**Kick-off: rail-mounted tunnel inspection robot**

Power utilities still send people through cable tunnels to look at joints, feel for heat and test the air. They want a robot that patrols along a rail under the roof and lets the control room see, measure and talk. The rail and its hangers are part of this job.

We build tunnel equipment, mainly from machined and sheet metal. Two fitters will assemble these robots, and no single tool may cost over 10,000 euros.

- Volume: 40 a year. Build cost aim: 12,000 euros per robot, without rail.
- Speed: 2 m/s on the straight, 1 m/s in bends of 1,000 mm radius.
- Stopping: within 500 mm from full speed on a level, dry rail, also when the controller fails.
- Endurance: 6 hours per charge, at 48 V. Recharging needs no staff. One person changes the energy store in 15 minutes.
- Payload: 3 kg spare on the body, 0.5 kg at the cameras.
- View: ordinary and thermal pictures; endless pan at 60°/s, tilt ±90° at 40°/s. The view holds its aim without power.
- Other senses: gas, air temperature and humidity, obstacles, two-way voice.
- Position: return to a cable joint within 20 mm.
- Size: at most 1,050 mm long, 550 mm wide on straight rail, and 475 mm below the rail with the cameras at any angle.
- Mass: at most 45 kg without payload, for a two-person lift.
- Rail pieces: at most 2.5 m long, to go down the access shafts.
- Environment: IP54, dripping water, air up to 40 °C, and swings of 10 K either side of the temperature at installation.

The designer's answer:

**What hangs on the rail**

I budget 43.5 kg for the robot. With 3.5 kg of payload the rail carries 47 × 9.81 = 461 N. The hard cases are the tight bend, the stop from 2 m/s, and the cameras held out level.

**A rail that leaves room for wheels**

An I-beam is the obvious rail. But 64 mm wheels on a 16 mm foot reach 80 mm above the rail's underside, so a wide top flange at 70 mm would foul them. I choose an inverted T: an 80 mm foot for the wheels and a 20 mm web for guide rollers, 70 mm high, with a slot on top for M8 hangers. The underside stays free for a barcode tape.

The rail is extruded 6063, in 2 m lengths. Between hangers 1,153 mm apart, 461 N at mid-span bends it by FL³/48EI = 0.4 mm (I about 52 cm⁴). The hanger springs add their own sag.

A bar inside the hollow web lines up each joint. Every sixth joint stays 4 mm open. Over 12 m that takes 4 / (12,000 × 23.5 × 10⁻⁶) = 14 K.

**Two bogies for the bend**

A rigid chassis with axles 420 mm apart would hold its wheels at arcsin(210/1,000) = 12° to the rail, and scrub them. So the body hangs from two swivelling bogies, each with two driven wheels. Their stops allow 20° each way.

Four polyurethane rollers per bogie steer it along the web. They sit on eccentric pins, locked from above. A sprung roller presses on the rail's underside with about 50 N. Two 3 mm steel hooks overlap the foot, 4 mm above it, in case an axle breaks.

The kingpins are 42CrMo4, in paired angular-contact bearings. Rubber bushes between their housings and the body take changes of slope.

**Drive and brakes**

Right-angle gearboxes would narrow the robot, but 550 mm leaves room for plain planetary ones. The motors stand across the rail, in line with their wheels, and end 226 mm from its middle.

A 3,000 rpm motor through 5:1 turns a 64 mm wheel at 600 rpm, which is 2.0 m/s. Accelerating at 1 m/s² takes 47 N, and I allow 15 N for rolling. Four wheels at 1.5 N m give 4 × 1.5 / 0.032 = 188 N, and two alone still give 94 N.

The battery and the body's payload hang behind the rear kingpin, so the rear bogie carries about 300 of the 461 N. Each of its wheels carries about (300 + 50) / 2 = 175 N, 26.5 mm inboard of the nearer of two 6002 bearings set 9 mm apart. That bearing sees 175 × 35.5 / 9 = 690 N, against a static rating near 2.8 kN. These bearings, not the gearbox, are meant to carry the wheel. The tyre is TPU moulded onto a turned aluminium hub.

The spring-applied brakes hold 0.5 N m at each motor: 4 × 0.5 × 5 / 0.032 = 312 N, or 6.6 m/s². From 2 m/s that is 300 mm. It needs a mean grip of 312 / 561 = 0.56, and more at the bogie that braking unloads; the sprung rollers help to provide it. Nose first, that is the front bogie, which carries only 160 N and its roller's 50 N. At a grip of 0.6 its wheels slide: braking takes off 241 × 120 / 420 = 69 N, and they give 0.6 × (160 + 50 − 69) = 85 N. With 156 N from the rear wheels that is 241 N, and 390 mm. Two relays in series cut the wheels' power and the brakes' coils together, without help from software. Near each end of the line a steel flag trips them 500 mm before a rubber buffer on a solid block.

**A body hung from one plate**

An 8 mm aluminium plate joins the swivels. A folded 3 mm tray hangs under it and carries the battery, the electronics and the camera head, so the covers bear only lamps, sensors and other small units.

The body's payload hangs on the tray too. Four of the belly's M4 screws, 100 × 120 mm apart behind the head, give way to its own, and threadlocker shuts the threads. Its screws may be longer only by the thickness of what they hold, or they would catch the battery. A payload up to 170 mm wide leaves the battery's drain plugs free.

The electronics sit in a box milled from solid, whose 8 mm walls take the threads of 17 round sockets. It is wired and closed on the bench. The voltage converters lose about 5.8 W. A soft pad carries that to the box's floor with a drop of 5.8 × 0.006 / (3 × 0.03 × 0.04) = 10 K.

The bought 48 V, 17 Ah battery, 170 × 335 mm, slides in from the tail onto a floating socket. For charging, open contacts would corrode in dripping water. I use a wireless pair instead: the receiver lies under a plastic bogie cover, and the pad on the rail passes 11 mm above it.

**A head that turns endlessly and stays put**

Spur gears would need a brake on each axis to hold the view. A single-start worm with a 3.3° lead locks itself, since greased steel on bronze has a friction angle near 4.6°. Pan and tilt each have the same worm and stepper, with wheels of 60 and 50 teeth.

Tilt is worst with the head turned level. I take 2.5 kg at 50 mm, which is 1.2 N m, plus 0.5 kg at the lens, 103 mm out, which is 0.5 N m. The drive is rated at 2 N m. Hard braking with the head level puts about 1.3 N m on the pan axis, rated at 2.5 N m.

A cable loop would limit the pan, so a 12-way slip ring feeds the head through the hollow pan shaft. Tilt needs only half a turn, so there the lead winds twice round the axis and bends.

The head's halves are investment cast in A356. Their shape is hollow and curved, and milling it from solid would waste most of the block. Each flank of the front half has two blind M3 threads for the payload at the cameras. It must not stand out in front: when the head looks up, its face passes 2 mm under the collar.

**Covers for forty robots**

An injection mould for the 635 mm body shells would pass the 10,000 euro limit by itself. The shells are vacuum-formed ABS. Nose, tail and bogie covers are sintered PA12, which gives lips, pillars and sensor seats without tools. The nose and tail are separate from the shells so that they fit the printer.

A rubber membrane under the roof, foam at the cap seams, strips along the sides and a foam ring at the neck keep splashes out.

**Senses and leads**

A reader looks up between the bogies at the barcode tape, because counting wheel turns would drift with slip. The laser ranger sits in the nose. Gas module, climate probe, speaker and microphone sit in the tail. Motor leads drop through the hollow kingpins, so they twist only with the swivel.

**Assembly and service**

The bogies are built first and joined by the plate. Pan unit, head and control box go onto the tray, the tray onto the plate, and then the covers close. The robot rolls from a lifting cradle onto the rail's open end, and the end stop follows before the cradle is unlocked.

To change the battery, take off the tail cap (four screws), pull its three plugs, undo four screws behind the belly's drain plugs, and slide the pack out.

**Check against the brief**

- **Speed:** 2.0 m/s on the straight is met by calculation. In the bend, with the mass centre about 120 mm below the wheels' contact, the outer wheels lift near √(9.81 × 27/120) = 1.5 m/s, so 1 m/s is met by calculation. Curved rail lengths are still to be made and tested: bending must not flatten the hollow web and foot. The model has a straight length only.
- **Stopping:** 300 mm dry, plus about 100 mm if relays and brakes take 50 ms; to be tested. If the controller fails, a watchdog of 0.1 s would add 200 mm and miss 500 mm, so I set it to trip within 0.03 s: 300 + 100 + 60 = 460 mm. Nose first with the full payload, the sliding front wheels make that 390 + 100 + 60 = 550 mm, and 500 mm is missed. The front bogie's roller needs a stronger spring, still to be designed and tested. A wet rail may need 450 mm before these delays, so the buffer may be hit. The steel flags must be lengthened to trip at least 450 + 100 = 550 mm before it.
- **Endurance:** met by calculation with a new pack. The robot turns back at 15% charge, which leaves an hour for the way home: 17 × 48 × 0.85 / 90 = 7.7 h, or 6.2 h once the pack has aged to 80%. The aged pack's margin is only 3%, and the 90 W is an estimate, so 6 h isn't shown for that pack until the power on patrol has been measured. A 12 Ah pack would save about 3.5 kg and 85 mm of tail, but it would last only 12 × 48 × 0.85 / 90 = 5.4 h when new.
- **Supply and charging:** 48 V and charging without staff are met. A full charge takes about 5.7 h at 3 A.
- **Battery change:** to be tested. Removing the tail cap is the slow step. On a tail 85 mm shorter its two roof screws would lie under the rear bogie's covers; here they stand 60 mm behind them and take a straight key.
- **Payload and view:** a zoom and a thermal camera give both kinds of picture, and endless pan and ±90° tilt are met. Speeds are met by calculation, with the payload's weight included, and so is holding at rest. At 60°/s and 40°/s the steppers turn at 600 and 333 rpm. Their 0.13 N m, through worms that pass 40%, gives 0.13 × 60 × 0.4 = 3.1 N m for pan and 0.13 × 50 × 0.4 = 2.6 N m for tilt, against 1.3 and 1.7 N m. Whether vibration makes the worms creep is to be tested, and the head's balance is to be weighed. The payload has its threads in the tray and in the head's front half.
- **Other senses:** all fitted.
- **Position:** 20 mm, to be tested.
- **Size:** met as drawn, at 1,031 mm long over the stop button (limit 1,050), 488 mm wide (550), and 424 mm below the rail at the worst tilt (475). The battery's size is to be checked against the pack that is bought.
- **Mass:** about 43.5 kg; to be weighed.
- **Rail:** 2 m pieces (limit 2.5 m) and 14 K of movement (10 K needed), both met.
- **Environment:** IP54 and running at 40 °C are to be tested.
- **Tools and cost:** not costed. Prices for the casting, tyre, forming and extrusion tools, for one robot's parts and for the two fitters' hours must show whether 10,000 euros per tool and 12,000 per robot can be kept. Formed and printed covers, one worm design for both axes and bought drives serve the aim.

One more trade-off: lifting the robot off means removing an end stop and running it to that end. Nothing then keeps 43.5 kg from rolling off overhead, so a cradle on a hand-wound lift, with its own length of rail, must be locked to the line before the stop comes off. That rail is closed at its far end, and its near end must be shut whenever the cradle is not locked.

The lock, the gate and a lift that cannot drop its load have still to be designed. The model below has none of this yet, and the cradle holds up the robot's release, as does the front roller's spring.

design.py (build123d, millimetres) builds the pieces and their assembly, and ends with product, the parts list, where each made piece names the folder of its shop programs. Its other words: bodies: what moves as one, the first standing still; joins: how the copies of a body hold; joints: a tree, each at 0 in the pose drawn; stops: copies that meet at the end of a range; couples: gears, screws, belts and cables; springs: their two ends; cables: drawn only; order: each copy with the way it comes from, and how far; show: about six seconds of the product at work; stands: false if it is held, hung or bolted down; mounted: what a wall, door or bench holds; yearly: how many are made in a year; spec: the ratings, loads, sizes and flows of such a product; drives: what moves each axis; tools: tool points with their payload. Part 1 of 5:

FILE: design.py
"""Rail-hung cable-tunnel inspection robot: two four-roller bogies, a faceted body and a pan-tilt camera head."""

import math
from collections import defaultdict, namedtuple
from functools import cache

from build123d import *


# ---------------------------------------------------------------- how sizes are written
X, Y, Z = Vector(1, 0, 0), Vector(0, 1, 0), Vector(0, 0, 1)
CUT = Mode.SUBTRACT
PITCH = {2.5: 0.45, 3: 0.5, 4: 0.7, 5: 0.8, 6: 1, 8: 1.25, 12: 1.5, 30: 1.5}
CORE = {2.5: 2.05, 3: 2.5, 4: 3.3, 5: 4.2, 6: 5, 8: 6.8, 12: 10.5}
CLEAR = {2.5: 2.9, 3: 3.4, 4: 4.5, 5: 5.5, 6: 6.6, 8: 9}
COUNTERBORE = {4: (8, 4.5), 5: (9.5, 5.5)}  # across and deep, for ISO 4762
COUNTERSINK = {3: 6.8, 4: 9.1, 5: 11.3, 8: 18.1}  # across, for ISO 10642
CLINCH_HOLE, FLUSH_HOLE = {3: 4.2, 4: 5.4}, 7.4  # for clinch nuts, and for flush ones M4
PILOT = 2.3  # for tapping screws 2.9
INSERT_HOLE = 4  # for heat-set inserts M3
LEAD_IN = 0.5  # chamfer of a milled seat
REAM_STOCK, PRESS = 0.2, 0.02  # left for the reamer; how much smaller a hole is that grips a dowel

# A set of like holes. kind: drill, tap, ream, counterbore or countersink; size: the thread or the diameter; fine: the pitch of a fine thread.
Holes = namedtuple("Holes", "kind size at along depth through fine", defaults=(True, None))
# A turned piece about z: outside and inside as (diameter, z) from the lower end up; grooves as (diameter, the diameter that they are cut into, from, to).
Turned = namedtuple("Turned", "outside inside grooves", defaults=((), ()))
# A sheet folded square: its middle line as corners, its thickness and its inner radius.
Folded = namedtuple("Folded", "line thick radius")


def lands(start, *steps, edge=0.5, bore=False):
    """A stepped round face from z = start through (diameter, up to z), with a lead-in on each outer corner."""
    way, points = -1 if bore else 1, []
    for k, (d, end) in enumerate(steps):
        low, high = (edge if not 0 <= n < len(steps) else max(0, min(edge, way * (d - steps[n][0]) / 4)) for n in (k - 1, k + 1))
        points += [(d - 2 * way * low, start)] * bool(low) + [(d, start + low), (d, end - high)] + [(d - 2 * way * high, end)] * bool(high)
        start = end
    return points


def circle_of(d, count, z=0, first=45):
    return [(d / 2 * math.cos(math.radians(first + 360 * k / count)), d / 2 * math.sin(math.radians(first + 360 * k / count)), z) for k in range(count)]


def grid(xs, ys, zs=(0,)):
    return [(x, y, z) for x in xs for y in ys for z in zs]


def both(size, about=0):
    return (about - size, about + size)


def mirrored(half):
    """An outline from its half on +x."""
    return [*half, *[(-c[0], *c[1:]) for c in half[::-1] if c[0]]]


def rectangle(x0, x1, y0, y1, r=0):
    return [(x0, y0, r), (x1, y0, r), (x1, y1, r), (x0, y1, r)]


# ---------------------------------------------------------------- axes
# The robot's own zero lies on the rail's underside; the nose points to -y.
RAIL_Z = 417
KINGPIN_Y = (-180, 240)
SWIVEL = 20  # each way; a bend of 1,000 radius takes 12
PAN_Y, PAN_POSE = -8, -12
TILT_Z, TILT = -288, 90

# ---------------------------------------------------------------- rail and hangers
RAIL_Y = (-950, 1050)  # one length of the line
RAIL_EDGE = 0.3  # the sawn ends' edges are broken
FOOT_W, FOOT_H, WEB_W, RAIL_H = 80, 16, 20, 70
SLOT_MOUTH, SLOT_W, SLOT_Z = 8.4, 14, (58, 66)  # T-slot for M8 nuts
RAIL_SECTION = mirrored([(34, 0), (34.5, 1), (36, 1), (36.5, 0), (FOOT_W / 2, 0, 1), (FOOT_W / 2, FOOT_H, 1.5), (WEB_W / 2, FOOT_H, 2), (WEB_W / 2, RAIL_H, 1),
                         (SLOT_MOUTH / 2, RAIL_H, 0.5), (SLOT_MOUTH / 2, SLOT_Z[1], 0.5), (SLOT_W / 2, SLOT_Z[1], 0.5), (SLOT_W / 2, SLOT_Z[0], 0.5)])
# A bar in the web's hollow ties two lengths together. It goes in with 1.2 or more to spare, and its screws draw it to the left wall and centre it
HOLLOW_W, HOLLOW_H, SPLICE_SIZE, SPLICE_R, SPLICE_Z, SPLICE_LEAD = 14.2, 36.2, (12, 160, 35), 2, 36, (6, 2.5)
SPLICE_X, SPLICE_SCREWS = -HOLLOW_W / 2, grid([-WEB_W / 2], (20, 60), both(12, SPLICE_Z))  # from the rail's end; over and under the guide rollers' track
SPLICE_OUTLINE = mirrored([(SPLICE_SIZE[1] / 2 - back, SPLICE_Z + up * (SPLICE_SIZE[2] / 2 - down), SPLICE_R)
                           for up, back, down in ((-1, SPLICE_LEAD[0], 0), (-1, 0, SPLICE_LEAD[1]), (1, 0, SPLICE_LEAD[1]), (1, SPLICE_LEAD[0], 0))])
SPLICE_EDGE = 1  # chamfer that clears the hollow's corners
SPLICE_HOLES = [Holes("tap", 4, [(SPLICE_X, s * y, z) for s in (1, -1) for _, y, z in SPLICE_SCREWS], X, SPLICE_SIZE[0])]
# Every sixth joint, one in 12 m, is left open by 4, and its bar slides 4 each way on four T-nuts: enough for +-14 K.
# At +-10 K the last hanger of such a section is bent by 1.4, with 75 N, and braking adds 30; its bolt yields at 155
EXPANSION, T_NUT_HEAD, T_NUT_NECK, SLIDE_PLAY = 4, (9, 3), (4.6, 3.5), 0.1  # nuts DIN 508 for a slot of 5: wide and high
SLIDE_R, SLIDE_WEB = 1.6, T_NUT_NECK[1] - SLIDE_PLAY
SLIDE_HALF = T_NUT_HEAD[0] / 2 + EXPANSION + 1.2  # the nut's corners meet the slot's radii
SLIDE_SLOTS = [rectangle(*both(SLIDE_HALF, y + EXPANSION / 2), *both((T_NUT_NECK[0] + SLIDE_PLAY) / 2, z), SLIDE_R) for _, y, z in SPLICE_SCREWS]
SLIDE_REBATES = [rectangle(*both(SLIDE_HALF + 2.5, y + EXPANSION / 2), *both(7.5, z + math.copysign(2.5, z - SPLICE_Z)), 3.2) for _, y, z in SPLICE_SCREWS]
EXPANSION_HOLES = [Holes("tap", 4, [(SPLICE_X, -y - EXPANSION / 2, z) for _, y, z in SPLICE_SCREWS], X, SPLICE_SIZE[0])]
FOOT_VOID_X = 36
RAIL_VOIDS = [rectangle(*both(-SPLICE_X), *both(HOLLOW_H / 2, SPLICE_Z), SPLICE_R), rectangle(8, FOOT_VOID_X, 4, 11.5, 2), rectangle(-FOOT_VOID_X, -8, 4, 11.5, 2)]
TAPE_X, TAPE_W, TAPE_T = 18, 20, 0.3
HANGER_Y = (-343, 810)  # the ten hangers between two expansion joints share the force of drive and brakes
LINK_W, LINK_H, LINK_L, LINK_WALL, LINK_R, LINK_Z = 40, 90, 35, 3, 5, 116
LINK_HOLES = [Holes("drill", CLEAR[8], [(0, 0, LINK_H)], -Z, LINK_WALL), Holes("drill", CLEAR[8], [(0, 0, 0)], Z, LINK_WALL),
              *[Holes("drill", 10, [(s * LINK_W / 2, 0, 66)], -s * X, LINK_WALL) for s in (1, -1)]]
GUSSET = [(0, 15), (0, 2.2), (2.2, 0), (12.5, 0), (12.5, 1.5), (1.2, 15)]  # ribs in the link's corners, which leave a V open at each end
HANGER_SPRING = dict(wire=3.5, outer=20, active_coils=4, free_length=33, fitted_length=28)
ROOF_Z, ROOF_L = 252, 120
ROOF_FOLD = Folded([(-21.5, 28), (-21.5, 1.5), (21.5, 1.5), (21.5, 28)], 3, 3)
ANCHOR_X, ANCHOR_SLOT = 40, (22, 11)
STOP_Y, STOP_SIZE, BUFFER_Z, BUFFER_D, BUFFER_H, BUFFER_STUD = (-880, 980), (40, 70, 35), -21, 30, 30, 20  # end stops
STOP_SCREWS = grid([0], (-58, -34), [-STOP_SIZE[2]])
STOP_HOLES = [Holes("countersink", 8, STOP_SCREWS, Z, STOP_SIZE[2]), Holes("tap", 8, [Z * BUFFER_Z], -Y, BUFFER_STUD + 2, False)]
# A flag lies on the foot's edge. Its sensor finds it 500 before the buffer; from 2 m/s the brakes need 300, 390 if the front wheels slide, or 450 on a wet rail
FLAG_Y, FLAG_Z, FLAG_SIZE, FLAG_SCREWS = 285, FOOT_H / 2, (520, 12, 3), grid((-240, 0, 240), [0])
FLAG_OUTLINE = rectangle(*both(FLAG_SIZE[0] / 2), *both(FLAG_SIZE[1] / 2), 3)
FLAG_HOLES = [Holes("countersink", 3, FLAG_SCREWS, Z, FLAG_SIZE[2])]
RAIL_HOLES = [Holes("tap", 8, [(0, y + s * p[1], 0) for y, s in zip(STOP_Y, (1, -1)) for p in STOP_SCREWS], Z, RAIL_VOIDS[0][0][1]),
              *[Holes("tap", 3, [(-s * FOOT_W / 2, y + s * (FLAG_Y + p[0]), FLAG_Z) for p in FLAG_SCREWS], s * X, FOOT_W / 2 - FOOT_VOID_X) for y, s in zip(STOP_Y, (1, -1))],
              Holes("countersink", 4, [(x, end + s * y, z) for end, s in zip(RAIL_Y, (1, -1)) for x, y, z in SPLICE_SCREWS], X, WEB_W / 2 + SPLICE_X)]
CHARGER_SIZE, CHARGER_SCREWS = (70, 90, 13.5), grid((-8, 20), [0])
DOCK_AT, DOCK_POST_H, DOCK_T, DOCK_POSTS = (-80, 424), 36, 3, grid([0], both(28))
DOCK_OUTLINE = [(14, -42, 6), (14, 42, 6), (-14, 42, 6), (-112, 20, 6), (-112, -20, 6), (-14, -42, 6)]
DOCK_SCREWS = [(DOCK_AT[0] - x, y, 0) for x, y, _ in CHARGER_SCREWS]

# ---------------------------------------------------------------- bogie; zero on its kingpin's axis, long end toward -y
BOGIE_L, CROSS_W, CROSS_Z, CROSS_EDGE = 220, 116, (-30, -16), 5
SIDE_X, SIDE_T = 46, 10
SIDE_MID, SIDE_OUT = SIDE_X + SIDE_T / 2, SIDE_X + SIDE_T
WHEEL_D, HUB_D, WHEEL_W, WHEEL_X = 64, 54, 22, 16
AXLE_Z = FOOT_H + WHEEL_D / 2
ROLLER_D, ROLLER_W, ROLLER_BORE, ROLLER_Y, ROLLER_PLAY, ECCENTRIC = 30, 10, 10, 95, 0.1, 0.75
ROLLER_X = WEB_W / 2 + ROLLER_D / 2 + ROLLER_PLAY
BRACKET_Z, BRACKET_T = 46, 8
BRACKET_OUTLINE = [(17.5, -9, 6), (SIDE_OUT, -15, 2), (SIDE_OUT, 15, 2), (17.5, 9, 6)]
BRACKET_SCREWS = grid([SIDE_MID - 1], both(7.5), [BRACKET_T])
BRACKET_HOLES = [Holes("drill", CLEAR[5], BRACKET_SCREWS + [(ROLLER_X, ECCENTRIC, BRACKET_T)], -Z, BRACKET_T)]  # the eccentric is locked from above, with the robot on the rail
PIN_AF, PIN_HEX, PIN_SHOULDER = 14, 4, 5
ECCENTRIC_PIN = Turned(lands(0, (PIN_AF + 3, PIN_HEX), (12.5, PIN_SHOULDER), (ROLLER_BORE - 0.01, PIN_SHOULDER + ROLLER_W - 0.2), edge=0.3))
PIN_HOLES = [Holes("tap", 5, [(0, -ECCENTRIC, 0)], Z, PIN_SHOULDER + ROLLER_W)]
HOOK_Y, HOOK_W = -56, 30
HOOK_FOLD = Folded([(24, 21.5), (SIDE_X - 1.5, 21.5), (SIDE_X - 1.5, 47)], 3, 3)
HOOK_SCREWS = grid([SIDE_X - HOOK_FOLD.thick], both(7.5), [39])
HOUSING_SPIGOT, HOUSING_PCD, HOUSING_L = 38, 48, 32
SIDE_OUTLINE = mirrored([(9, 0, 6), (9, CROSS_Z[1]), (BOGIE_L / 2, CROSS_Z[1]), (BOGIE_L / 2, BRACKET_Z, 1), (72, BRACKET_Z, 8), (34, 79, 10)])
SIDE_SCREWS_Y, SIDE_DOWELS_Y, POD_SCREWS = (-87, -29, 29, 87), both(58), grid([SIDE_OUT], both(44), [54])
# Each side plate stands on a round dowel and a diamond pin, whose lands lie across the plate: the holes' distance may be 0.07 off
ROUND_PINS, DIAMOND_PINS = (grid(both(SIDE_MID), [y], CROSS_Z[1:]) for y in SIDE_DOWELS_Y)
DIAMOND_D, DIAMOND_L, DIAMOND_HEAD, DIAMOND_LAND, DIAMOND_NARROW = 4, 12, 3.98, 1, 3
HOUSING_SCREWS = [(SIDE_X, y, AXLE_Z + z) for y, z, _ in circle_of(HOUSING_PCD, 4, first=0)]
LIMIT_X, LIMIT_L = SIDE_X - 1, 30  # the limit sensor stands under a guide roller, where a bend leaves its gap as it is
RECEIVER_AT, RECEIVER_W = (80, -94, 68), 40
RECEIVER_FOLD = Folded([(SIDE_OUT + 1.5, 14), (SIDE_OUT + 1.5, RECEIVER_AT[2] - 1.5), (108, RECEIVER_AT[2] - 1.5)], 3, 3)
RECEIVER_FEET = grid([SIDE_OUT], both(10, RECEIVER_AT[1]), [22])
RECEIVER_SCREWS = [Vector(RECEIVER_AT) + Vector(at) for at in CHARGER_SCREWS]
LIMIT_HOLES = [Holes("tap", 8, [(SIDE_OUT, ROLLER_Y, FLAG_Z)], -X, SIDE_T, fine=1)]
SIDE_HOLES = [Holes("counterbore", 4, HOUSING_SCREWS, X, SIDE_T),
              Holes("tap", 4, [(SIDE_X, y, z) for _, y, z in POD_SCREWS + RECEIVER_FEET] + [(SIDE_X, HOOK_Y + y, z) for _, y, z in HOOK_SCREWS], X, SIDE_T)]
SIDE_EDGE_HOLES = [Holes("tap", 5, grid([SIDE_MID], SIDE_SCREWS_Y, CROSS_Z[1:]), Z, 13, False), Holes("ream", 4, grid([SIDE_MID], SIDE_DOWELS_Y, CROSS_Z[1:]), Z, 7, False),
                   Holes("tap", 5, [(x, end + y, BRACKET_Z) for end in both(ROLLER_Y) for x, y, _ in BRACKET_SCREWS], -Z, 10, False)]

# Wheel drive along z, with zero on the side plate's outer face: bearings 6002 2RS, seal 20 x 28 x 4, circlip DIN 472 32
AXLE_BEARING_Z, AXLE_SEAL_Z, AXLE_CLIP_Z, AXLE_SET_Z = (-7, 2), -11.5, 11, (17, 25)
GEAR_PILOT, GEAR_FLANGE, GEAR_FLANGE_T, GEAR_SHAFT, GEAR_SHAFT_L = 35, 42, 6, 8, 20
AXLE_HOUSING = Turned(lands(-12, (HOUSING_SPIGOT - 0.03, 0), (58, HOUSING_L)), lands(-12, (28, AXLE_BEARING_Z[0]), (32, 16), (GEAR_PILOT + 0.05, HOUSING_L), bore=True),
                      [(33.7, 32, AXLE_CLIP_Z, AXLE_CLIP_Z + 1.3)])
AXLE_HOUSING_HOLES = [Holes("tap", 4, circle_of(HOUSING_PCD, 4, 0, 0), Z, 9, False), Holes("tap", 4, circle_of(HOUSING_PCD, 4, HOUSING_L), -Z, 9, False),
                      Holes("tap", 6, grid([0], [29], AXLE_SET_Z), -Y, 13)]
AXLE_END, AXLE_TOP, WHEEL_SEAT = -33, 29, 12
STUB_AXLE = Turned(lands(AXLE_END, (WHEEL_SEAT - 0.02, -6.5), (15, AXLE_CLIP_Z), (20, AXLE_TOP)))
STUB_AXLE_HOLES = [Holes("tap", 5, [(0, 0, AXLE_END)], Z, 10, False), Holes("ream", GEAR_SHAFT, [(0, 0, AXLE_TOP)], -Z, 18, False), Holes("tap", 4, grid([0], [10], AXLE_SET_Z), -Y, 7)]
# DIN 6885 keys by their shaft's diameter: wide, high, the seat's depth in the shaft (P9 wide), and the keyway's in the hub
Key = namedtuple("Key", "wide high seat way")
KEYS = {12: Key(4, 4, 2.5, 1.8), 20: Key(6, 6, 3.5, 2.8), 30: Key(8, 7, 4, 3.3)}
WHEEL_KEY_Z, WHEEL_KEY_L = -18, 10
WHEEL_Z = (WHEEL_X - SIDE_OUT, WHEEL_X + WHEEL_W - SIDE_OUT)
WHEEL_RECESS_Z = AXLE_END - 0.5
HUB_END = AXLE_SEAL_Z - 1  # between hub and bearing is clamped the hardened, plunge-ground sleeve that the seal runs on
SEAL_SLEEVE = Turned(lands(HUB_END, (20, AXLE_BEARING_Z[0])), lands(HUB_END, (WHEEL_SEAT, AXLE_BEARING_Z[0]), edge=0.3, bore=True))
WHEEL_HUB = Turned(lands(WHEEL_Z[0], (HUB_D, WHEEL_Z[1]), (20, HUB_END)), lands(WHEEL_Z[0], (24, WHEEL_RECESS_Z), (WHEEL_SEAT, HUB_END), bore=True),
                   [(HUB_D - 3, HUB_D, *both(2, z)) for z in both(5, sum(WHEEL_Z) / 2)])
# The tyre is bonded to the blasted and primed rim. Two grooves hold it sideways, and twelve pegs against turning: 1.1 MPa at 4.5 N m.
PEG_D, PEG_DEEP, PEG_COUNT = 4, 4, 12
PEG_HOLES = [Holes("drill", PEG_D, [at], -Vector(*at[:2]).normalized(), PEG_DEEP, False) for at in circle_of(HUB_D, PEG_COUNT, sum(WHEEL_Z) / 2, 15)]
TYRE_EDGE, TYRE_FLAT = 1.5, 0.15  # the load flattens the tyre
GEAR_RATIO, MOTOR_D, MOTOR_PARTS_Z = 5, 40, (42, 98, 122, 138)  # where gear, motor, brake and encoder end

# Sprung roller under the rail
ARM_W, ARM_PIVOT, ARM_ROLLER, ARM_SPRING_Y, ARM_PIN = 20, (50, -23), (77, -ROLLER_D / 2), 101, 6
ARM_TAIL_Z, ARM_SPRING_Z = -12, (-27, -10)
HEEL_Y, HEEL_Z, HEEL_GAP = 30, -25, 0.6  # off the rail the heel lands on a ledge: the roller then stands 0.9 proud, and the sloped tail stays 3 under the rail
ARM_OUTLINE = [(HEEL_Y, HEEL_Z, 1), (40, HEEL_Z, 5), (44, -29, 3), (76, -29, 10), (89, ARM_TAIL_Z, 5), (109, ARM_TAIL_Z, 1), (109, -8, 1), (98, -5, 10), (70, -5, 10), (44, -18, 5), (HEEL_Y, -18, 2)]
ROLLER_SHIM, FORK_PLAY = 0.5, 0.1  # a shim ring DIN 988 on each side of the roller's inner ring keeps its tread off the fork's cheeks
ARM_FORK = rectangle(*both(ROLLER_W / 2 + ROLLER_SHIM + FORK_PLAY), 58.5, 95, 3.2)
ARM_HOLES = [Holes("ream", ARM_PIN + 0.05, [(ARM_W / 2, *ARM_PIVOT)], -X, ARM_W), Holes("ream", ROLLER_BORE - PRESS, [(ARM_W / 2, *ARM_ROLLER)], -X, ARM_W)]
ARM_SPRING = dict(wire=1.2, outer=9.5, active_coils=6, free_length=22, fitted_length=ARM_SPRING_Z[1] - ARM_SPRING_Z[0])
SPRING_SEAT = 10
CLIP_X, CLIP_BORE, CLIP_T, CLIP_W, CLIP_REACH = 37, 6, 1.2, 10, 11  # P-clips that hold the motors' cables clear of the rail
KINGPIN_LEADS = {"right motor": (4.5, 0, CLIP_BORE), "left motor": (-4.5, 0, CLIP_BORE), "limit": (-3, -7, 3), "charger": (3, -7, 4)}  # place and diameter in the kingpin's seal
KINGPIN_SEAL_Z, KINGPIN_SEAL_GRIP = (-43, -31), 0.9  # the bore squeezes the rubber onto the leads
KINGPIN_PILOT, KINGPIN_PCD, KINGPIN_BORE = 28, 48, 22
CROSS_WINDOWS = [rectangle(*both(ARM_W / 2 + 0.25), 36, 93, 4.5), rectangle(-27, 27, -6, 6, 5.5)]
HEEL_POCKET = rectangle(*both(ARM_W / 2 + 0.25), HEEL_Y - 5, 50, 4.5)
CROSS_TOP_HOLES = [Holes("counterbore", 5, circle_of(KINGPIN_PCD, 4, CROSS_Z[1]), -Z, 14), Holes("ream", 4 - PRESS, ROUND_PINS + DIAMOND_PINS, -Z, 6, False),
                   Holes("tap", 4, grid(both(CLIP_X), [CLIP_REACH], CROSS_Z[1:]), -Z, 7, False)]
CROSS_LOW_HOLES = [Holes("counterbore", 5, grid(both(SIDE_MID), SIDE_SCREWS_Y, CROSS_Z[:1]), Z, 14)]
ARM_PIN_X = 20
CROSS_PIN_HOLES = [Holes("drill", 7, [(CROSS_W / 2, *ARM_PIVOT)], -X, CROSS_W / 2 - ARM_PIN_X - 2, False), Holes("ream", ARM_PIN - PRESS, [(ARM_PIN_X + 2, *ARM_PIVOT)], -X, 2 * ARM_PIN_X + 3, False),
                   Holes("drill", 5, [(-CROSS_W / 2, *ARM_PIVOT)], X, CROSS_W / 2 - ARM_PIN_X, False)]  # a punch drives the pin out through this hole; the arm then lifts out with its roller

# Swivel: bearings 71906, seal 35 x 42 x 4, spiral ring for a bore of 47, locknut KMK 6
SWIVEL_BEARING_Z, SWIVEL_SEAL_Z, KINGPIN_WASHER_T, KINGPIN_END, KINGPIN_FLANGE_Z = (-66, -57), -47, 4, -80, -38
KINGPIN_THREAD = (KINGPIN_END, -72)
KINGPIN = Turned(lands(KINGPIN_END, (30, -48), (35, KINGPIN_FLANGE_Z), (68, CROSS_Z[0]), (KINGPIN_PILOT - 0.03, CROSS_Z[0] + 2.5), edge=0.8),
                 lands(KINGPIN_END, (KINGPIN_BORE, CROSS_Z[0] + 2.5), edge=1, bore=True), [(27.7, 30, KINGPIN_THREAD[1], KINGPIN_THREAD[1] + 3)])
STOP_PIN_R, STOP_PIN_D, STOP_GROOVE_W, STOP_GROOVE_DEEP = 28.5, 5, 6, 6
KINGPIN_HOLES = [Holes("tap", 5, circle_of(KINGPIN_PCD, 4, CROSS_Z[0]), -Z, 8), Holes("ream", STOP_PIN_D - PRESS, [(STOP_PIN_R, 0, CROSS_Z[0])], -Z, 8)]
SWIVEL_TOP, SWIVEL_FLANGE_Z, BUSH_PCD, BUSH_NECK, BUSH_HEAD, BUSH_T = -41, (-65, -57), 92, 13, 20, 4
KINGPIN_HOUSING = Turned(lands(-71, (68, SWIVEL_FLANGE_Z[0]), (114, SWIVEL_FLANGE_Z[1]), (68, SWIVEL_TOP)), lands(-71, (47, -48), (42, SWIVEL_TOP), bore=True),
                         [(49.5, 47, SWIVEL_BEARING_Z[0] - 1.85, SWIVEL_BEARING_Z[0])])
KINGPIN_HOUSING_HOLES = [Holes("drill", BUSH_NECK, circle_of(BUSH_PCD, 4, SWIVEL_FLANGE_Z[1]), -Z, 8)]
STOP_GROOVE_ARC = SWIVEL - math.degrees((STOP_GROOVE_W - STOP_PIN_D) / 2 / STOP_PIN_R)
KINGPIN_WASHER = Turned(lands(0, (36, KINGPIN_WASHER_T), edge=0.3), lands(0, (30.1, KINGPIN_WASHER_T), edge=0.3, bore=True))

# Pods: rings of corners from the long end round the motor's bulge to the short end
POD_WALL, POD_SEAM, POD_IN, POD_BLEND = 2.5, 41, 60, 4
POD_PLAN = [(123, -191), (142, -174), (142, -90), (193, -60), (244, -30), (244, 30), (195, 56), (147, 82), (110, 131)]
TUB_RINGS = [
    [(x, y, POD_SEAM) for x, y in [(52, -216), *POD_PLAN, (52, 131)]],
    [(52, -208, -1), (122, -174, -6), (134, -153, -16), (134, -81, -17), (188, -54, -6), (238, -27, 15), (238, 27, 15), (188, 52, -6), (140, 78, -16), (130, 88, -16), (52, 122, -16)],
    [(52, -136, -18), (98, -136, -18), (104, -130, -20), (104, -78, -21), (106, -52, -21), (108, -26, -21), (108, 26, -21), (106, 50, -21), (104, 74, -21), (98, 98, -20), (52, 117, -20)],
    [(52, -110, -38), (81, -110, -38), (87, -104, -38), (87, -74, -38), (87, -50, -38), (87, -25, -38), (87, 25, -38), (87, 48, -38), (87, 70, -38), (81, 92, -38), (52, 108, -38)]]
LID_TIP = 42
LID_RINGS = [
    [(LID_TIP, -211, 85), (53, -205, 85), (74, -186, 85), (104, -158, 85), (124, -126, 85), (128, -82, 85), (228, -23, 85), (228, 23, 85), (137, 73, 85), (103, 118, 85), (35, 118, 85)],
    [(LID_TIP, -245, 64), (52, -237, 66), (64, -206, 73), (115, -181, 72), (136, -160, 72), (138, -87, 74), (240, -28, 72), (240, 28, 72), (144, 79, 74), (108, 127, 74), (35, 127, 74)],
    [(x, y, POD_SEAM) for x, y in [(LID_TIP, -247), (53, -241), (61, -213), *POD_PLAN[:3], *POD_PLAN[4:6], *POD_PLAN[7:], (35, 131)]]]
LID_SCREWS = [((129, -178, POD_SEAM), -Y), ((125, 97, POD_SEAM), Y)]  # the seat of each, and the way it faces
LID_CUP, LID_RECESS, LID_SEAT_T = 18, 13.5, 3.7

# ---------------------------------------------------------------- body
WALL, NOSE_END, TAIL_START, TAIL_Y, SEAM_GAP = 3, -150, 485, 555, 0.3  # the caps are parted from the shells to fit the printer
SECTION = [(148, -41), (156, -45), (165, -122), (143, -208), (132, -220)]  # top, shoulder, belt, chine, keel
SHELL_R, PAINT_T = 6, 0.05
NOSE_RINGS = [[*ring, (x, NOSE_END, z)] for ring, (x, z) in zip([
    [(0, -292, -41), (34, -291, -41), (62, -287, -41), (86, -278, -41), (106, -263, -41), (123, -240, -41), (138, -203, -41)],
    [(0, -391, -61), (40, -387, -60), (72, -380, -58), (100, -365, -56), (122, -340, -54), (138, -300, -52), (150, -235, -48)],
    [(0, -437, -141), (42, -433, -141), (80, -426, -140), (112, -411, -138), (135, -385, -135), (151, -335, -131), (161, -250, -126)],
    [(0, -437, -174), (42, -433, -174), (77, -424, -175), (106, -407, -178), (126, -380, -183), (138, -332, -192), (143, -250, -204)],
    [(0, -409, -220), (36, -405, -220), (64, -396, -220), (88, -378, -220), (108, -350, -220), (122, -308, -220), (130, -240, -220)]], SECTION)]
TAIL_RINGS = [mirrored([(x, TAIL_START + SEAM_GAP, z), (x, corner, z), (x - 28, end, z)])
              for (x, z), corner, end in zip(SECTION, (531, 537, 535, 505, 497), (549, TAIL_Y, TAIL_Y, 529, 519))]
NOSE_SCREWS = [(146, -225, -73), (141, -277, -183)]
NOSE_RECESS = 14
# Each cap's lip runs round from one edge of the coupling plate to the other, under the shells, and carries a foam tape. A rubber strip laps each side seam
LIP_L, LIP_DEEP, LIP_END_X, TAPE_SEAL, BELT_SEAL, BELT_PRESS = 10, (WALL + 1, WALL + 3.5), 140.5, (8, 1.5), (18, 2), 0.8
BELT_SEAL_L = TAIL_START - NOSE_END - 2 * LIP_L - 1
LAMP_PLANE = Plane((0, 0, 0), (1, 1, 0), (1, -1, 0))  # the headlamp goes in square to this
LAMP_OUTLINE = [(-277, -160, 5), (-157, -160, 4), (-118, -104, 90), (-76, -65, 2), (-190, -67, 150), (-237, -76, 6)]
LAMP_X, LAMP_Y, LAMP_Z, LAMP_D, BOWL_D, BOWL_FLUTES = 99, -345, -112, 57, 74, 20
LENS_T, REFLECTOR_DEEP, PRISM_PITCH = 2.5, (2.7, 3.6, 5.6), 7
# Outside the bowl lies a smooth dish. A curved rib parts it from a field of crossed prisms in the lamp's lower corner.
LAMP_DISH, LAMP_RIB, PRISM_GROOVE = [(-171, -75, 1), (-151, -90, 30), (-148, -116, 1.5), (-123, -88, 20), (-123, -75, 3)], 2.5, 1.6
PRISM_FIELD, PRISM_Z = [(-180, -160), (-110, -160), (-110, -96), (-127, -96), (-146, -116), (-160, -116), (-180, -143)], (-155, -134.5, -96)
# The grooves stop at a plain land round the bowl's mouth, so that none leaves a feather edge there
BOWL_LAND = [(-249, -143), (-249, -118), (-232, -91), (-209, -76), (-180, -76), (-159, -84), (-160, -114), (-169, -132), (-204, -150), (-237, -150)]
LENS_STEP_Z, LENS_LUGS, LENS_LUG = -151, [(-262, -141), (-235, -85), (-152, -141)], (4, 9)  # the line over the lens's lower band; lugs that locate it in the reflector
LAMP_BOARD_D, LAMP_SEAT_D, LAMP_BOARD_SCREWS, LED_AT, LAMP_PLUG = 70, 66, circle_of(68, 3, first=90), grid((-17, 0, 17), both(9)), (0, -18)
LAMP_CAP_H, LAMP_CAP_EAR, LAMP_LEAD = 9, 2, 3  # the plug lies flat, 6 high, and its lead leaves by a notch in the rim
LAMP_LUG_Y, LAMP_LUG_T, LAMP_LUG_SCREWS = -404, 3.5, grid((56, 86), [-404], [-154])
EYE_W, EYE_Z, EYE_Y = 58, (-139, -97), -400  # the ranger's opening: arched, with a tab on each side, under a shallow lintel
EYE_OUTLINE = mirrored([(EYE_W / 2, EYE_Z[0], 1), (EYE_W / 2, -131), (EYE_W / 2 - 3, -127, 2), (EYE_W / 2, -122), (EYE_W / 2, -104, 1), (0, EYE_Z[1], 40)])
LINTEL_Z, LINTEL_DEEP = (-106, -95), 1.2
KEEL_OUTLINE, KEEL_LEDGE = mirrored([(80, -304, 5), (80, -378, 8), (34, -398, 20)]), 14  # a flush cover under the nose, over the control box's front plugs
KEEL_SCREWS = [(s * x, y, SECTION[4][1]) for s in (1, -1) for x, y in ((28, -390), (72, -372), (72, -312))]
RANGER_SCREWS = grid(both(22), [EYE_Y + 8], both(26, sum(EYE_Z) / 2))
BEACON_W, BEACON_Z, BEACON_Y, BEACON_RIM = 50, (-197, -177), -408, 2.5  # it lies in a shallow recess
BEACON_SCREWS = grid(both(31), [BEACON_Y], [sum(BEACON_Z) / 2])
HATCH_LEAN = math.atan2(SECTION[2][0] - SECTION[3][0], SECTION[2][1] - SECTION[3][1])
HATCH_PLANE = Plane((SECTION[2][0], 135, SECTION[2][1]), Y, (math.cos(HATCH_LEAN), 0, -math.sin(HATCH_LEAN)))
HATCH_OUTLINE = mirrored([(72, -75, 2.5), (72, -84, 3), (88, -84, 3), (88, -75, 2.5), (120, -75, 3), (120, -25, 3)])
HATCH_SCREWS, HATCH_GAP, HATCH_FRAME_T = grid(both(80), [-78.5]), 0.5, 5
HATCH_FRAME = (rectangle(-130, 130, -86, -15, 4), rectangle(-114, 114, -70, -31, 4))
HATCH_GASKET_W, HATCH_GASKET_PRESS = 3.5, 1  # foam on the hatch's back, which plugs the frame
COLLAR_D, COLLAR_Z, NECK_HOLE = (244, 236), -232, 206
COLLAR_SCREWS = [(x, PAN_Y + y, z) for x, y, z in circle_of(223, 4, -227)]
NECK_GASKET_D, NECK_GASKET_T, SHELL_SPACER_D = (208, 240), 6, 10  # foam round the neck's hole, squeezed to 4 between belly and tray
TAIL_Z = -88
STOP_X, PROBE_X, SPEAKER_X, MIC_X, GAS_X = 0, 42, 92, 126, -88
# The aerial stands across the rail on the tail's left flank, inside the pods' width, and sees both ways along the tunnel
FLANK_LEAN, CHIN_LEAN = math.atan2(SECTION[2][0] - SECTION[1][0], SECTION[1][1] - SECTION[2][1]), math.atan2(TAIL_Y - TAIL_RINGS[3][2][1], SECTION[2][1] - SECTION[3][1])
AERIAL_AT, AERIAL_WAY = Vector(-SECTION[2][0] + (TAIL_Z - SECTION[2][1]) * math.tan(FLANK_LEAN), 515, TAIL_Z), Vector(-math.cos(FLANK_LEAN), 0, math.sin(FLANK_LEAN))
# The climate probe stands out low on the tail, in the tunnel's air. The gas module's fan draws through one grille and blows out of the other; each has a chamber that is sealed to its face
CLIMATE_DROP, CLIMATE_D, TAIL_UNIT_IN = 45, 12, 12
CLIMATE_AT, CLIMATE_WAY = Vector(GAS_X, TAIL_Y - CLIMATE_DROP * math.tan(CHIN_LEAN), SECTION[2][1] - CLIMATE_DROP), Vector(0, math.cos(CHIN_LEAN), -math.sin(CHIN_LEAN))
GAS_STANDOFF, GAS_RIM, GAS_PORT_X, GAS_PORT = 8, (62, 42), both(14.5), (25, 32)
GAS_PORTS = [rectangle(*both(GAS_PORT[0] / 2, x), *both(GAS_PORT[1] / 2), 2) for x in GAS_PORT_X]
GAS_SIZE, GAS_SCREWS = (78, 44, 26), grid(both(35), [0])

# Frame
PLATE_Z, PLATE_T, SWIVEL_HOLE = -53, 8, 74
MEMBRANE_T, MEMBRANE_HOLE = 1, 67.5  # a rubber sheet on the plate shuts the roof's seams from below, and grips the kingpins' housings
PLATE_OUTLINE = mirrored([(84, -245, 15), (140, -165, 10), (140, 510, 6)])
# The barcode reader looks up between the bogies, through a pane in the roof; the tape stays in its field in a bend.
READER_Y, READER_Z, READER_SIZE = 88, -100, (70, 70, 50)
READER_X, READER_VIEW = TAPE_X - READER_SIZE[0] / 2, rectangle(*both(20, TAPE_X), *both(26, READER_Y), 4)
READER_PANE, PANE_GAP = rectangle(*both(26, TAPE_X), *both(32, READER_Y), 6), 0.5
READER_FOLD = Folded([(READER_X - 31, PLATE_Z - 1.5), (READER_X - 1.5, PLATE_Z - 1.5), (READER_X - 1.5, READER_Z - 36)], 3, 3)
READER_FEET, READER_SCREWS = grid([READER_X - 21], both(20, READER_Y), [PLATE_Z]), grid([READER_X], both(20, READER_Y), [READER_Z - 25])
PLATE_WINDOWS = [rectangle(*sorted((s * 20, s * x)), *ys, 20) for s in (1, -1) for x, ys in ((100, (-118, 44)), (96, (306, 475)))] + [READER_VIEW]
ROOF_SCREWS, TAIL_TOP_SCREWS = grid(both(114), (-132, 130, 350, 469), [SECTION[0][1]]), grid(both(100), [499], [SECTION[0][1]])
# The tail's leads hang in loops with 150 of slack, and plug into a bracket under the plate's rear edge, above the battery's lane.
TAIL_PORT_Y, TAIL_PORT_Z, TAIL_BRACKET_X = 450, -76, (-100, -20)
TAIL_PORTS = {name: (x, TAIL_PORT_Y, TAIL_PORT_Z) for name, x in (("tail", -84), ("aerial", -60), ("stop", -36))}
TAIL_BRACKET_FOLD = Folded([(497, PLATE_Z - 1.5), (TAIL_PORT_Y - 1.5, PLATE_Z - 1.5), (TAIL_PORT_Y - 1.5, TAIL_PORT_Z - 14)], 3, 3)
TAIL_BRACKET_FEET = grid((-80, -40), [487], [PLATE_Z])
FLANGE_SCREWS = grid(both(130), (-146, -30, 90, 285, 481), [PLATE_Z])
PLATE_HOLES = [Holes("tap", 6, [(x, y + at, z) for at in KINGPIN_Y for x, y, z in circle_of(BUSH_PCD, 4, PLATE_Z)], Z, PLATE_T), Holes("tap", 5, FLANGE_SCREWS, Z, PLATE_T),
               Holes("tap", 4, [(x, y, PLATE_Z) for x, y, _ in ROOF_SCREWS + TAIL_TOP_SCREWS + READER_FEET + TAIL_BRACKET_FEET], Z, PLATE_T)]
TRAY_T, TRAY_X, FLOOR_Z, TRAY_Y = 3, 111, -210, (-298, 501)
UNDER_Z = FLOOR_Z - TRAY_T
TRAY_HALF = [(TRAY_X - TRAY_T / 2, FLOOR_Z - TRAY_T / 2), (TRAY_X - TRAY_T / 2, PLATE_Z - TRAY_T / 2), (140, PLATE_Z - TRAY_T / 2)]
TRAY_FOLD = Folded([(-x, z) for x, z in TRAY_HALF[::-1]] + TRAY_HALF, TRAY_T, 4)
TRAY_SIDE = [(TRAY_Y[0], -220), (TRAY_Y[1], -220), (TRAY_Y[1], -45), (-160, -45), (-160, -62), (-240, -62, 8), (TRAY_Y[0], -168, 8)]
TRAY_WINDOWS = [rectangle(-200, -20, -180, -84, 16), rectangle(10, 200, -136, -84, 16), rectangle(230, 475, -180, -84, 16)]
SWITCH_AT, SOCKET_AT, SWITCH_D, SOCKET_D = (TRAY_X, 60, -168), (TRAY_X, 104, -168), 22, 16
PAYLOAD_SCREWS = grid(both(50), (230, 350), [SECTION[4][1]])  # four of the belly's screws, which give way to those of a payload
BELLY_SCREWS, TAIL_LOW_SCREWS = grid(both(92), (112, 290, 463), [SECTION[4][1]]) + PAYLOAD_SCREWS, grid(both(60), [492], [SECTION[4][1]])
BATTERY_SIZE, BATTERY_Y, STRAP_W, STRAP_X, STRAP_Y = (170, 335, 100), 302.5, 24, 97, (-100, 100)
SHEET, FOAM_T, FOAM_SQUEEZED = 2, 3, 2
STRAP_TOP = BATTERY_SIZE[2] + FOAM_SQUEEZED
BATTERY_TRAY_FOLD = Folded([(-169, 18), (-169, 1), (169, 1), (169, 18)], SHEET, 2)
STRAP_FOLD = Folded([(-103, 1), (-88, 1), (-88, STRAP_TOP + 1), (88, STRAP_TOP + 1), (88, 1), (103, 1)], SHEET, 2)
STRAP_SCREWS = grid(both(STRAP_X), STRAP_Y)
# The pack mates blind with a floating drawer socket, which carries its power, charge and data leads.
# With the tail cap off and four screws out, it slides out aft on its tray, with nothing to unplug.
PACK_Z, PACK_PLUG, PACK_SOCKET_Y, PACK_SOCKET_L, PACK_FLANGE, PACK_BRACKET_W = -172, (52, 10, 20), 116, (18, 15), (84, 3, 26), 92
PACK_BRACKET_FOLD = Folded([(70, FLOOR_Z + 1.5), (PACK_SOCKET_Y - 1.5, FLOOR_Z + 1.5), (PACK_SOCKET_Y - 1.5, PACK_Z + 18)], 3, 3)
PACK_BRACKET_FEET, PACK_SOCKET_SCREWS = grid(both(25), [80], [FLOOR_Z]), grid(both(36), [PACK_SOCKET_Y], [PACK_Z])

# Control box, with zero under its middle
BOX_Y, BOX_W, BOX_L, BOX_H, BOX_WALL, BOX_R, BOX_LID_T, LID_SPACER_D = -205, 200, 180, 76, 8, 12, 3, 4.5
BOX_OUTLINE = rectangle(*both(BOX_W / 2), *both(BOX_L / 2), 6)
BOX_ROOM = rectangle(*both(BOX_W / 2 - BOX_WALL), *both(BOX_L / 2 - BOX_WALL), BOX_R)
BOX_FEET = grid(both(92.5), both(82.5))
DRAIN_D = 11  # holes in the belly give way to the screws of the battery and the control box; plugs with a filter shut them, and let damp out
LOW_HEAD = (9, 1.5)  # the nose's lip passes under the heads of the control box's screws
DRAINS = [(x, y + at, SECTION[4][1]) for at, screws in ((BATTERY_Y, STRAP_SCREWS), (BOX_Y, BOX_FEET)) for x, y, _ in screws if y + at > NOSE_END]
BOX_LID_SCREWS = grid(both(93), both(83), [BOX_H]) + grid([0], both(86), [BOX_H]) + grid(both(96), [0], [BOX_H])
DRIVER_SIZE, DRIVER_X, DRIVER_Y, DRIVER_SCREWS = (36, 72, 22), (-60, -20, 20, 60), -42, grid([0], both(32))
SHELF_H, SHELF_POSTS, SHELF_OUTLINE = 30, grid(both(85), (-64, -2), [BOX_WALL]), rectangle(-90, 90, -78, 6, 10)
SHELF_Z = BOX_WALL + SHELF_H
BOARD_T, POST_H = 1.6, 6
POWER_BOARD, POWER_Y, POWER_SCREWS = (170, 68), 44, grid((-80, 0, 80), both(29))
HEAT_PAD_SIZE, HEAT_PAD_AT = (30, 40, 7), (-62, 4)  # squeezed under the power board, it takes the converters' heat into the box's floor
MOTION_BOARD, MOTION_AT, MOTION_SCREWS = (78, 78), (40, -36), grid(both(34), both(34))
POWER_PLUGS = {"battery": (60, 14), "stop": (-38, 20), "safety": (-38, 6.5), "motion": (-38, -7.5), "computer": (-79.5, 18), "radio": (-60, 29), "brakes": (-38, 30),
               **{f"driver {k + 1}": (x - math.copysign(8, x), -26) for k, x in enumerate(DRIVER_X)}}
MOTION_PLUGS = {"pan motor": (-13, 14), "pan encoder": (-12, 33), "front bogie": (-1, 33), "rear bogie": (9, 33), "drivers": (22, 33), "power": (-30, 25), "head": (-12, 25), "gas": (6, 25),
                "probe": (18, 25), "reader": (30, 25), "computer": (-28, 16), "safety": (-31, 8), "pack": (32, -14), "left lamp": (-32, -6), "ranger": (-32, -14), "beacon": (-20, -20), "right lamp": (20, -20)}
COMPUTER_SIZE, COMPUTER_AT, COMPUTER_SCREWS = (74, 46, 18), (-42, -52), grid(both(33), [0])
RADIO_SIZE, RADIO_AT, RADIO_SCREWS = (74, 28, 14), (-42, -11), grid(both(33), [0])
SHELF_NUTS = [(at[0] + x, at[1] + y, 0) for at, holes in ((MOTION_AT, MOTION_SCREWS), (COMPUTER_AT, COMPUTER_SCREWS), (RADIO_AT, RADIO_SCREWS)) for x, y, _ in holes]

# Every lead ends in a keyed round plug at the box's wall, so the box is wired and shut on the bench. With the nose off, it slides out forward.
PORT_Z, PORT_L, PLUG_Z = (64, 45), 14, (6, 44)  # the two rows; how far a socket stands out; where its plug begins and ends
REAR_PORTS = {name: (x, BOX_L / 2, z) for z, first, names in ((PORT_Z[0], -60, ("tail", "stop", "aerial", "head", "rear bogie", "battery")),
                                                             (PORT_Z[1], -72, ("motor 1", "motor 2", "pan", "front bogie", "reader", "motor 3", "motor 4"))) for name, x in zip(names, range(first, 73, 24))}
FRONT_PORTS = {name: (x, -BOX_L / 2, PORT_Z[0]) for name, x in zip(("left lamp", "ranger", "beacon", "right lamp"), DRIVER_X)}
BOX_FLOOR_HOLES = [Holes("tap", 3, [(at + x, DRIVER_Y + y, BOX_WALL) for at in DRIVER_X for x, y, _ in DRIVER_SCREWS] + SHELF_POSTS
                         + [(x, POWER_Y + y, BOX_WALL) for x, y, _ in POWER_SCREWS], -Z, 5, False)]
BOX_RIM_HOLES = [Holes("tap", 3, BOX_LID_SCREWS, -Z, 7, False)]
BOX_FOOT_HOLES = [Holes("tap", 5, BOX_FEET, Z, 9, False)]
BOX_PORT_HOLES = [Holes("tap", 12, list(REAR_PORTS.values()), -Y, BOX_WALL), Holes("tap", 12, list(FRONT_PORTS.values()), Y, BOX_WALL)]

# ---------------------------------------------------------------- worm drive of pan and tilt
MODULE, PRESSURE, BACKLASH, WORM_PD, WORM_L, WORM_WHEEL_W = 0.8, 20, 0.04, 14, 18, 10  # worm and wheel each give this backlash
PAN_TEETH, TILT_TEETH = 60, 50
WHEEL_BOSS_L, WHEEL_BOSS_WALL, WORM_KEY_L = 4, 6, 12  # each worm wheel has a hub on one side, for its key's length
LEAD = math.pi * MODULE  # 3.3 degrees: it locks itself
PAN_CENTRES, TILT_CENTRES = ((MODULE * teeth + WORM_PD) / 2 for teeth in (PAN_TEETH, TILT_TEETH))
WORM_HIGH, WORM_MOTOR_X, WORM_BEARING_X, WORM_SET_Z, WORM_THREAD = 22, -31, 23, -19, (28, 35)
WORM_TIP, WORM_ROOT = WORM_PD + 2 * MODULE, WORM_PD - 2.5 * MODULE
WORM_GAP = LEAD / 2 - 2.5 * MODULE * math.tan(math.radians(PRESSURE)) + BACKLASH  # the groove's width at its root
WORM = Turned([(10.5, -25), (11.5, -24.5), (11.5, -WORM_L / 2 - 2), (WORM_TIP, -WORM_L / 2), (WORM_TIP, WORM_L / 2), (11.5, WORM_L / 2 + 2), (11.5, 15), (7.5, 17),
               (7.5, WORM_BEARING_X), (5, WORM_BEARING_X), (5, WORM_THREAD[1] - 0.5), (4, WORM_THREAD[1])])
WORM_HOLES = [Holes("ream", 5, [(0, 0, -25)], Z, 18.5, False), Holes("tap", 3, [(5.75, 0, WORM_SET_Z)], -X, 4.5)]
STEPPER_S, STEPPER_L, STEPPER_P, STEPPER_PILOT, STEPPER_SHAFT_L = 42.3, 34, 31, 22, 24  # NEMA 17
WORM_BASE_T, WORM_WALLS_X, WORM_WALLS_H = 3.5, (-26, 19, 27), (43, 38)
SPINE_X, SPINE_HALF, SPINE_H = -14, 11, 12  # a rib under the worm, which stiffens the bearing's wall
WORM_BRACKET = [(WORM_MOTOR_X, -21, 1), (WORM_WALLS_X[0], -21, 1), (WORM_WALLS_X[0], -11, 5.5), (WORM_WALLS_X[2], -11, 1), (WORM_WALLS_X[2], 11, 1), (12, 11, 5.5), (4, 21, 4), (WORM_MOTOR_X, 21, 1)]
WORM_SCREWS, WORM_DOWELS = grid((-14, -3), [15], [WORM_BASE_T]), grid((-21, 4), [15], [WORM_BASE_T])  # the dowels fix the centre distance; the one in the round hole takes the thrust
WORM_SLOT = rectangle(*both(2, WORM_DOWELS[0][0]), *both(1.5, WORM_DOWELS[0][1]), 1.5)  # the dowel at the motor's end stands in a slot along the worm
STEPPER_SCREWS = grid([WORM_MOTOR_X], both(STEPPER_P / 2), both(STEPPER_P / 2, WORM_HIGH))
WORM_CAP_T, WORM_CAP_PCD, WORM_CAP_GAP = 4, 24, 0.1  # the cap clamps the bearing's flange, and takes the worm's thrust
WORM_CAP = Turned(lands(WORM_CAP_GAP, (32, WORM_CAP_T), edge=0.3), lands(WORM_CAP_GAP, (18.3, 1), (14.5, WORM_CAP_T), edge=0.2, bore=True))
WORM_CAP_HOLES = [Holes("drill", CLEAR[3], circle_of(WORM_CAP_PCD, 2, WORM_CAP_T, 0), -Z, WORM_CAP_T)]
WORM_KEEPERS = grid(WORM_WALLS_X[2:], [0], both(WORM_CAP_PCD / 2, WORM_HIGH))
WORM_BRACKET_HOLES = [Holes("drill", CLEAR[4], WORM_SCREWS, -Z, WORM_BASE_T), Holes("ream", 3, WORM_DOWELS[1:], -Z, WORM_BASE_T), Holes("drill", CLEAR[3], STEPPER_SCREWS, X, 5),
                      Holes("tap", 3, WORM_KEEPERS, -X, 5, False), Holes("ream", STEPPER_PILOT + 0.05, [(WORM_MOTOR_X, 0, WORM_HIGH)], X, 5), Holes("ream", 16, [(WORM_WALLS_X[1], 0, WORM_HIGH)], X, 8)]
ENCODER_D, ENCODER_W, ENCODER_HUB, ENCODER_SET_Z, ENCODER_SCREWS = 32, 10, 30, 2.5, grid([22], both(8))

# Pan: bearings 6807, seal 38 x 48 x 4, spiral ring for a bore of 47, locknut KMK 6
PAN_BEARING_Z, PAN_SEAL_Z, PAN_TOP, PAN_PCD, PAN_SPIGOT = (-200, -187), -206.5, -176, 100, 72
PAN_CLIP_Z, PAN_WHEEL_Z = PAN_BEARING_Z[1] + 7, PAN_TOP + WORM_HIGH
PAN_HOUSING = Turned(lands(UNDER_Z, (PAN_SPIGOT, FLOOR_Z), (116, PAN_TOP)), lands(UNDER_Z, (63, -207), (48, PAN_SEAL_Z + 4), (44, PAN_BEARING_Z[0]), (47, PAN_TOP), bore=True),
                     [(49.5, 47, PAN_CLIP_Z, PAN_CLIP_Z + 1.85)])
RING_BRACKET_Z, RING_BRACKET_W, RING_BRACKET_T, SLIP_RING_PCD = -127, 48, 3, 35
RING_BRACKET_FOLD = Folded([(-57, PAN_TOP + 1.5), (-35, PAN_TOP + 1.5), (-35, RING_BRACKET_Z + 1.5), (24, RING_BRACKET_Z + 1.5)], RING_BRACKET_T, 3)
RING_BRACKET_SCREWS = grid(both(12), [-48], [PAN_TOP + RING_BRACKET_T])
SLIP_RING_SCREWS, ROTOR_D, ROTOR_L = circle_of(SLIP_RING_PCD, 3, first=90), 7.8, 9
DRIVE_SLEEVE_BORE, DRIVE_SLEEVE_L = 7.5, 12  # a soft, slit sleeve in the shaft turns the slip ring's rotor
RING_BRACKET_HOLES = [Holes("tap", 3, [(x, y, RING_BRACKET_Z) for x, y, _ in SLIP_RING_SCREWS] + [(y, -r, RING_BRACKET_Z) for r, y, _ in ENCODER_SCREWS], Z, RING_BRACKET_T)]
PAN_HOUSING_HOLES = [Holes("tap", 6, circle_of(PAN_PCD, 4, FLOOR_Z), Z, 12, False), Holes("ream", 3 - PRESS, [(x, PAN_CENTRES + y, PAN_TOP) for x, y, _ in WORM_DOWELS], -Z, 7, False),
                     Holes("tap", 4, [(x, PAN_CENTRES + y, PAN_TOP) for x, y, _ in WORM_SCREWS] + [(x, y, PAN_TOP) for x, y, _ in RING_BRACKET_SCREWS], -Z, 9, False)]
PAN_FLANGE_D, PAN_FLANGE_Z, PAN_FLANGE_PCD, PAN_THREAD, PAN_END, PAN_BORE = 60, (-219, -209), 49, (-147, -139), -129, 12
PAN_SHAFT = Turned(lands(PAN_FLANGE_Z[0], (PAN_FLANGE_D, PAN_FLANGE_Z[1]), (38, PAN_BEARING_Z[0]), (35, PAN_CLIP_Z - 0.5), (30, PAN_THREAD[1]), (20, PAN_END), edge=0.8),
                   [(PAN_BORE + 6, PAN_FLANGE_Z[0]), (PAN_BORE, PAN_FLANGE_Z[0] + 3), (PAN_BORE, PAN_END - 0.5), (PAN_BORE + 1, PAN_END)], [(27.7, 30, PAN_THREAD[0] - 3, PAN_THREAD[0])])
PAN_SHAFT_HOLES = [Holes("tap", 4, circle_of(PAN_FLANGE_PCD, 4, PAN_FLANGE_Z[0]), Z, PAN_FLANGE_Z[1] - PAN_FLANGE_Z[0])]
PAN_KEY_Z = PAN_WHEEL_Z - 2.8
PAN_GAP = PAN_BEARING_Z[1] - PAN_BEARING_Z[0] - 7
PAN_INNER_SPACER = Turned(lands(0, (38.6, PAN_GAP), edge=0.3), lands(0, (35.1, PAN_GAP), edge=0.3, bore=True))
PAN_OUTER_SPACER = Turned(lands(0, (46.9, PAN_GAP), edge=0.3), lands(0, (43, PAN_GAP), edge=0.3, bore=True))
PAN_SLEEVE_L = PAN_WHEEL_Z - WORM_WHEEL_W / 2 - WHEEL_BOSS_L - PAN_CLIP_Z
PAN_SLEEVE = Turned(lands(0, (38, PAN_SLEEVE_L), edge=0.3), lands(0, (30.1, PAN_SLEEVE_L), edge=0.3, bore=True))
PAN_WHEEL_BORE, TILT_WHEEL_BORE = 30.02, 20.02

# ---------------------------------------------------------------- yoke and head; zero on the tilt axis, lenses toward +y
DISC_D, DISC_Z, DISC_RECESS = 200, (63, 70), 1
YOKE_X, YOKE_T, YOKE_HALF, YOKE_LOW = 43, 10, 22, -18
YOKE_MID, YOKE_OUT = YOKE_X + YOKE_T / 2, YOKE_X + YOKE_T
YOKE_OUTLINE = [(-YOKE_HALF, YOKE_LOW, 3), (YOKE_HALF, YOKE_LOW, 3), (YOKE_HALF, DISC_Z[0]), (-YOKE_HALF, DISC_Z[0])]
# With the cheek covers off, the head and its yoke come away from below: one plug, and four screws that a driver reaches past the head
YOKE_FOOT_X, YOKE_FOOT_Z, YOKE_DOWEL_Y = 88, DISC_Z[0] - YOKE_T, 7
YOKE_SCREWS, YOKE_NOTCH = grid([81], both(14), [YOKE_FOOT_Z]), (58, 6.5)
NECK_PLUG_X, NECK_PLUG_Z, NECK_PLUG_D, NECK_PLUG_L = -71, 33, 10, 18  # it passes the pan shaft, the disc's slot and the idle trunnion
DISC_GROOVE, DISC_GROOVE_DEEP, DISC_SLOT = rectangle(-72, 5, -3, 3, 3), 5.2, rectangle(-79, -57, -6, 6, 6)  # the cable's way
DISC_HOLES = [Holes("countersink", 4, circle_of(PAN_FLANGE_PCD, 4, DISC_Z[0]), Z, 6), Holes("ream", 4, [(s * YOKE_MID, s * YOKE_DOWEL_Y, DISC_Z[0]) for s in (1, -1)], Z, 7),
              Holes("tap", 5, [(s * x, y, DISC_Z[0]) for s in (1, -1) for x, y, _ in YOKE_SCREWS], Z, 7)]
TRUNNION_D, TRUNNION_PCD, TRUNNION_OUT, TRUNNION_BORE = 24, 30, 57, 12
CHEEK_SCREWS = grid([YOKE_OUT], both(18.5), [-13])
YOKE_HOLES = [Holes("tap", 3, [(YOKE_OUT, y, z) for y, z, _ in circle_of(TRUNNION_PCD, 4)], -X, YOKE_T), Holes("tap", 2.5, CHEEK_SCREWS, -X, YOKE_T)]
YOKE_TOP_HOLES = [Holes("drill", CLEAR[5], [(x, y, DISC_Z[0]) for x, y, _ in YOKE_SCREWS], -Z, YOKE_T), Holes("ream", 4 - PRESS, [(YOKE_MID, YOKE_DOWEL_Y, DISC_Z[0])], -Z, 7, False)]
CHEEK_RINGS = [[(x, y, z) for x, y in [*[(x, -y) for x, y in half], *half[::-1]]] for z, half in (
    (DISC_Z[0] - 0.2, [(43.5, 29), (53, 44), (94, 32)]), (-12, [(43.5, 24.6), (53, 26), (82, 22)]), (-20.4, [(43.5, 24.5), (53, 24.6), (76, 21)]))]  # the inner edge clears the head at full tilt
CHEEK_WALL, CHEEK_SEAT_X, CHEEK_LINE = 2, 57, 0.6  # a fine line runs down the cover, beside its inner edge
FRAME_X, FRAME_T, FRAME_HUB, FRAME_HUB_X, FRAME_LIP, CRADLE_Z, CRADLE_T = 29, 8, 40, 42, 28, -68, 3  # bearings 6804, seals 24 x 32 x 4
TILT_BEARING_X, TILT_SEAL_X, TILT_WHEEL_X = 31, 38, FRAME_X - WORM_HIGH
TILT_CLIP_X, TILT_KEY_X = TILT_WHEEL_X - WORM_WHEEL_W / 2, TILT_WHEEL_X + 2.5
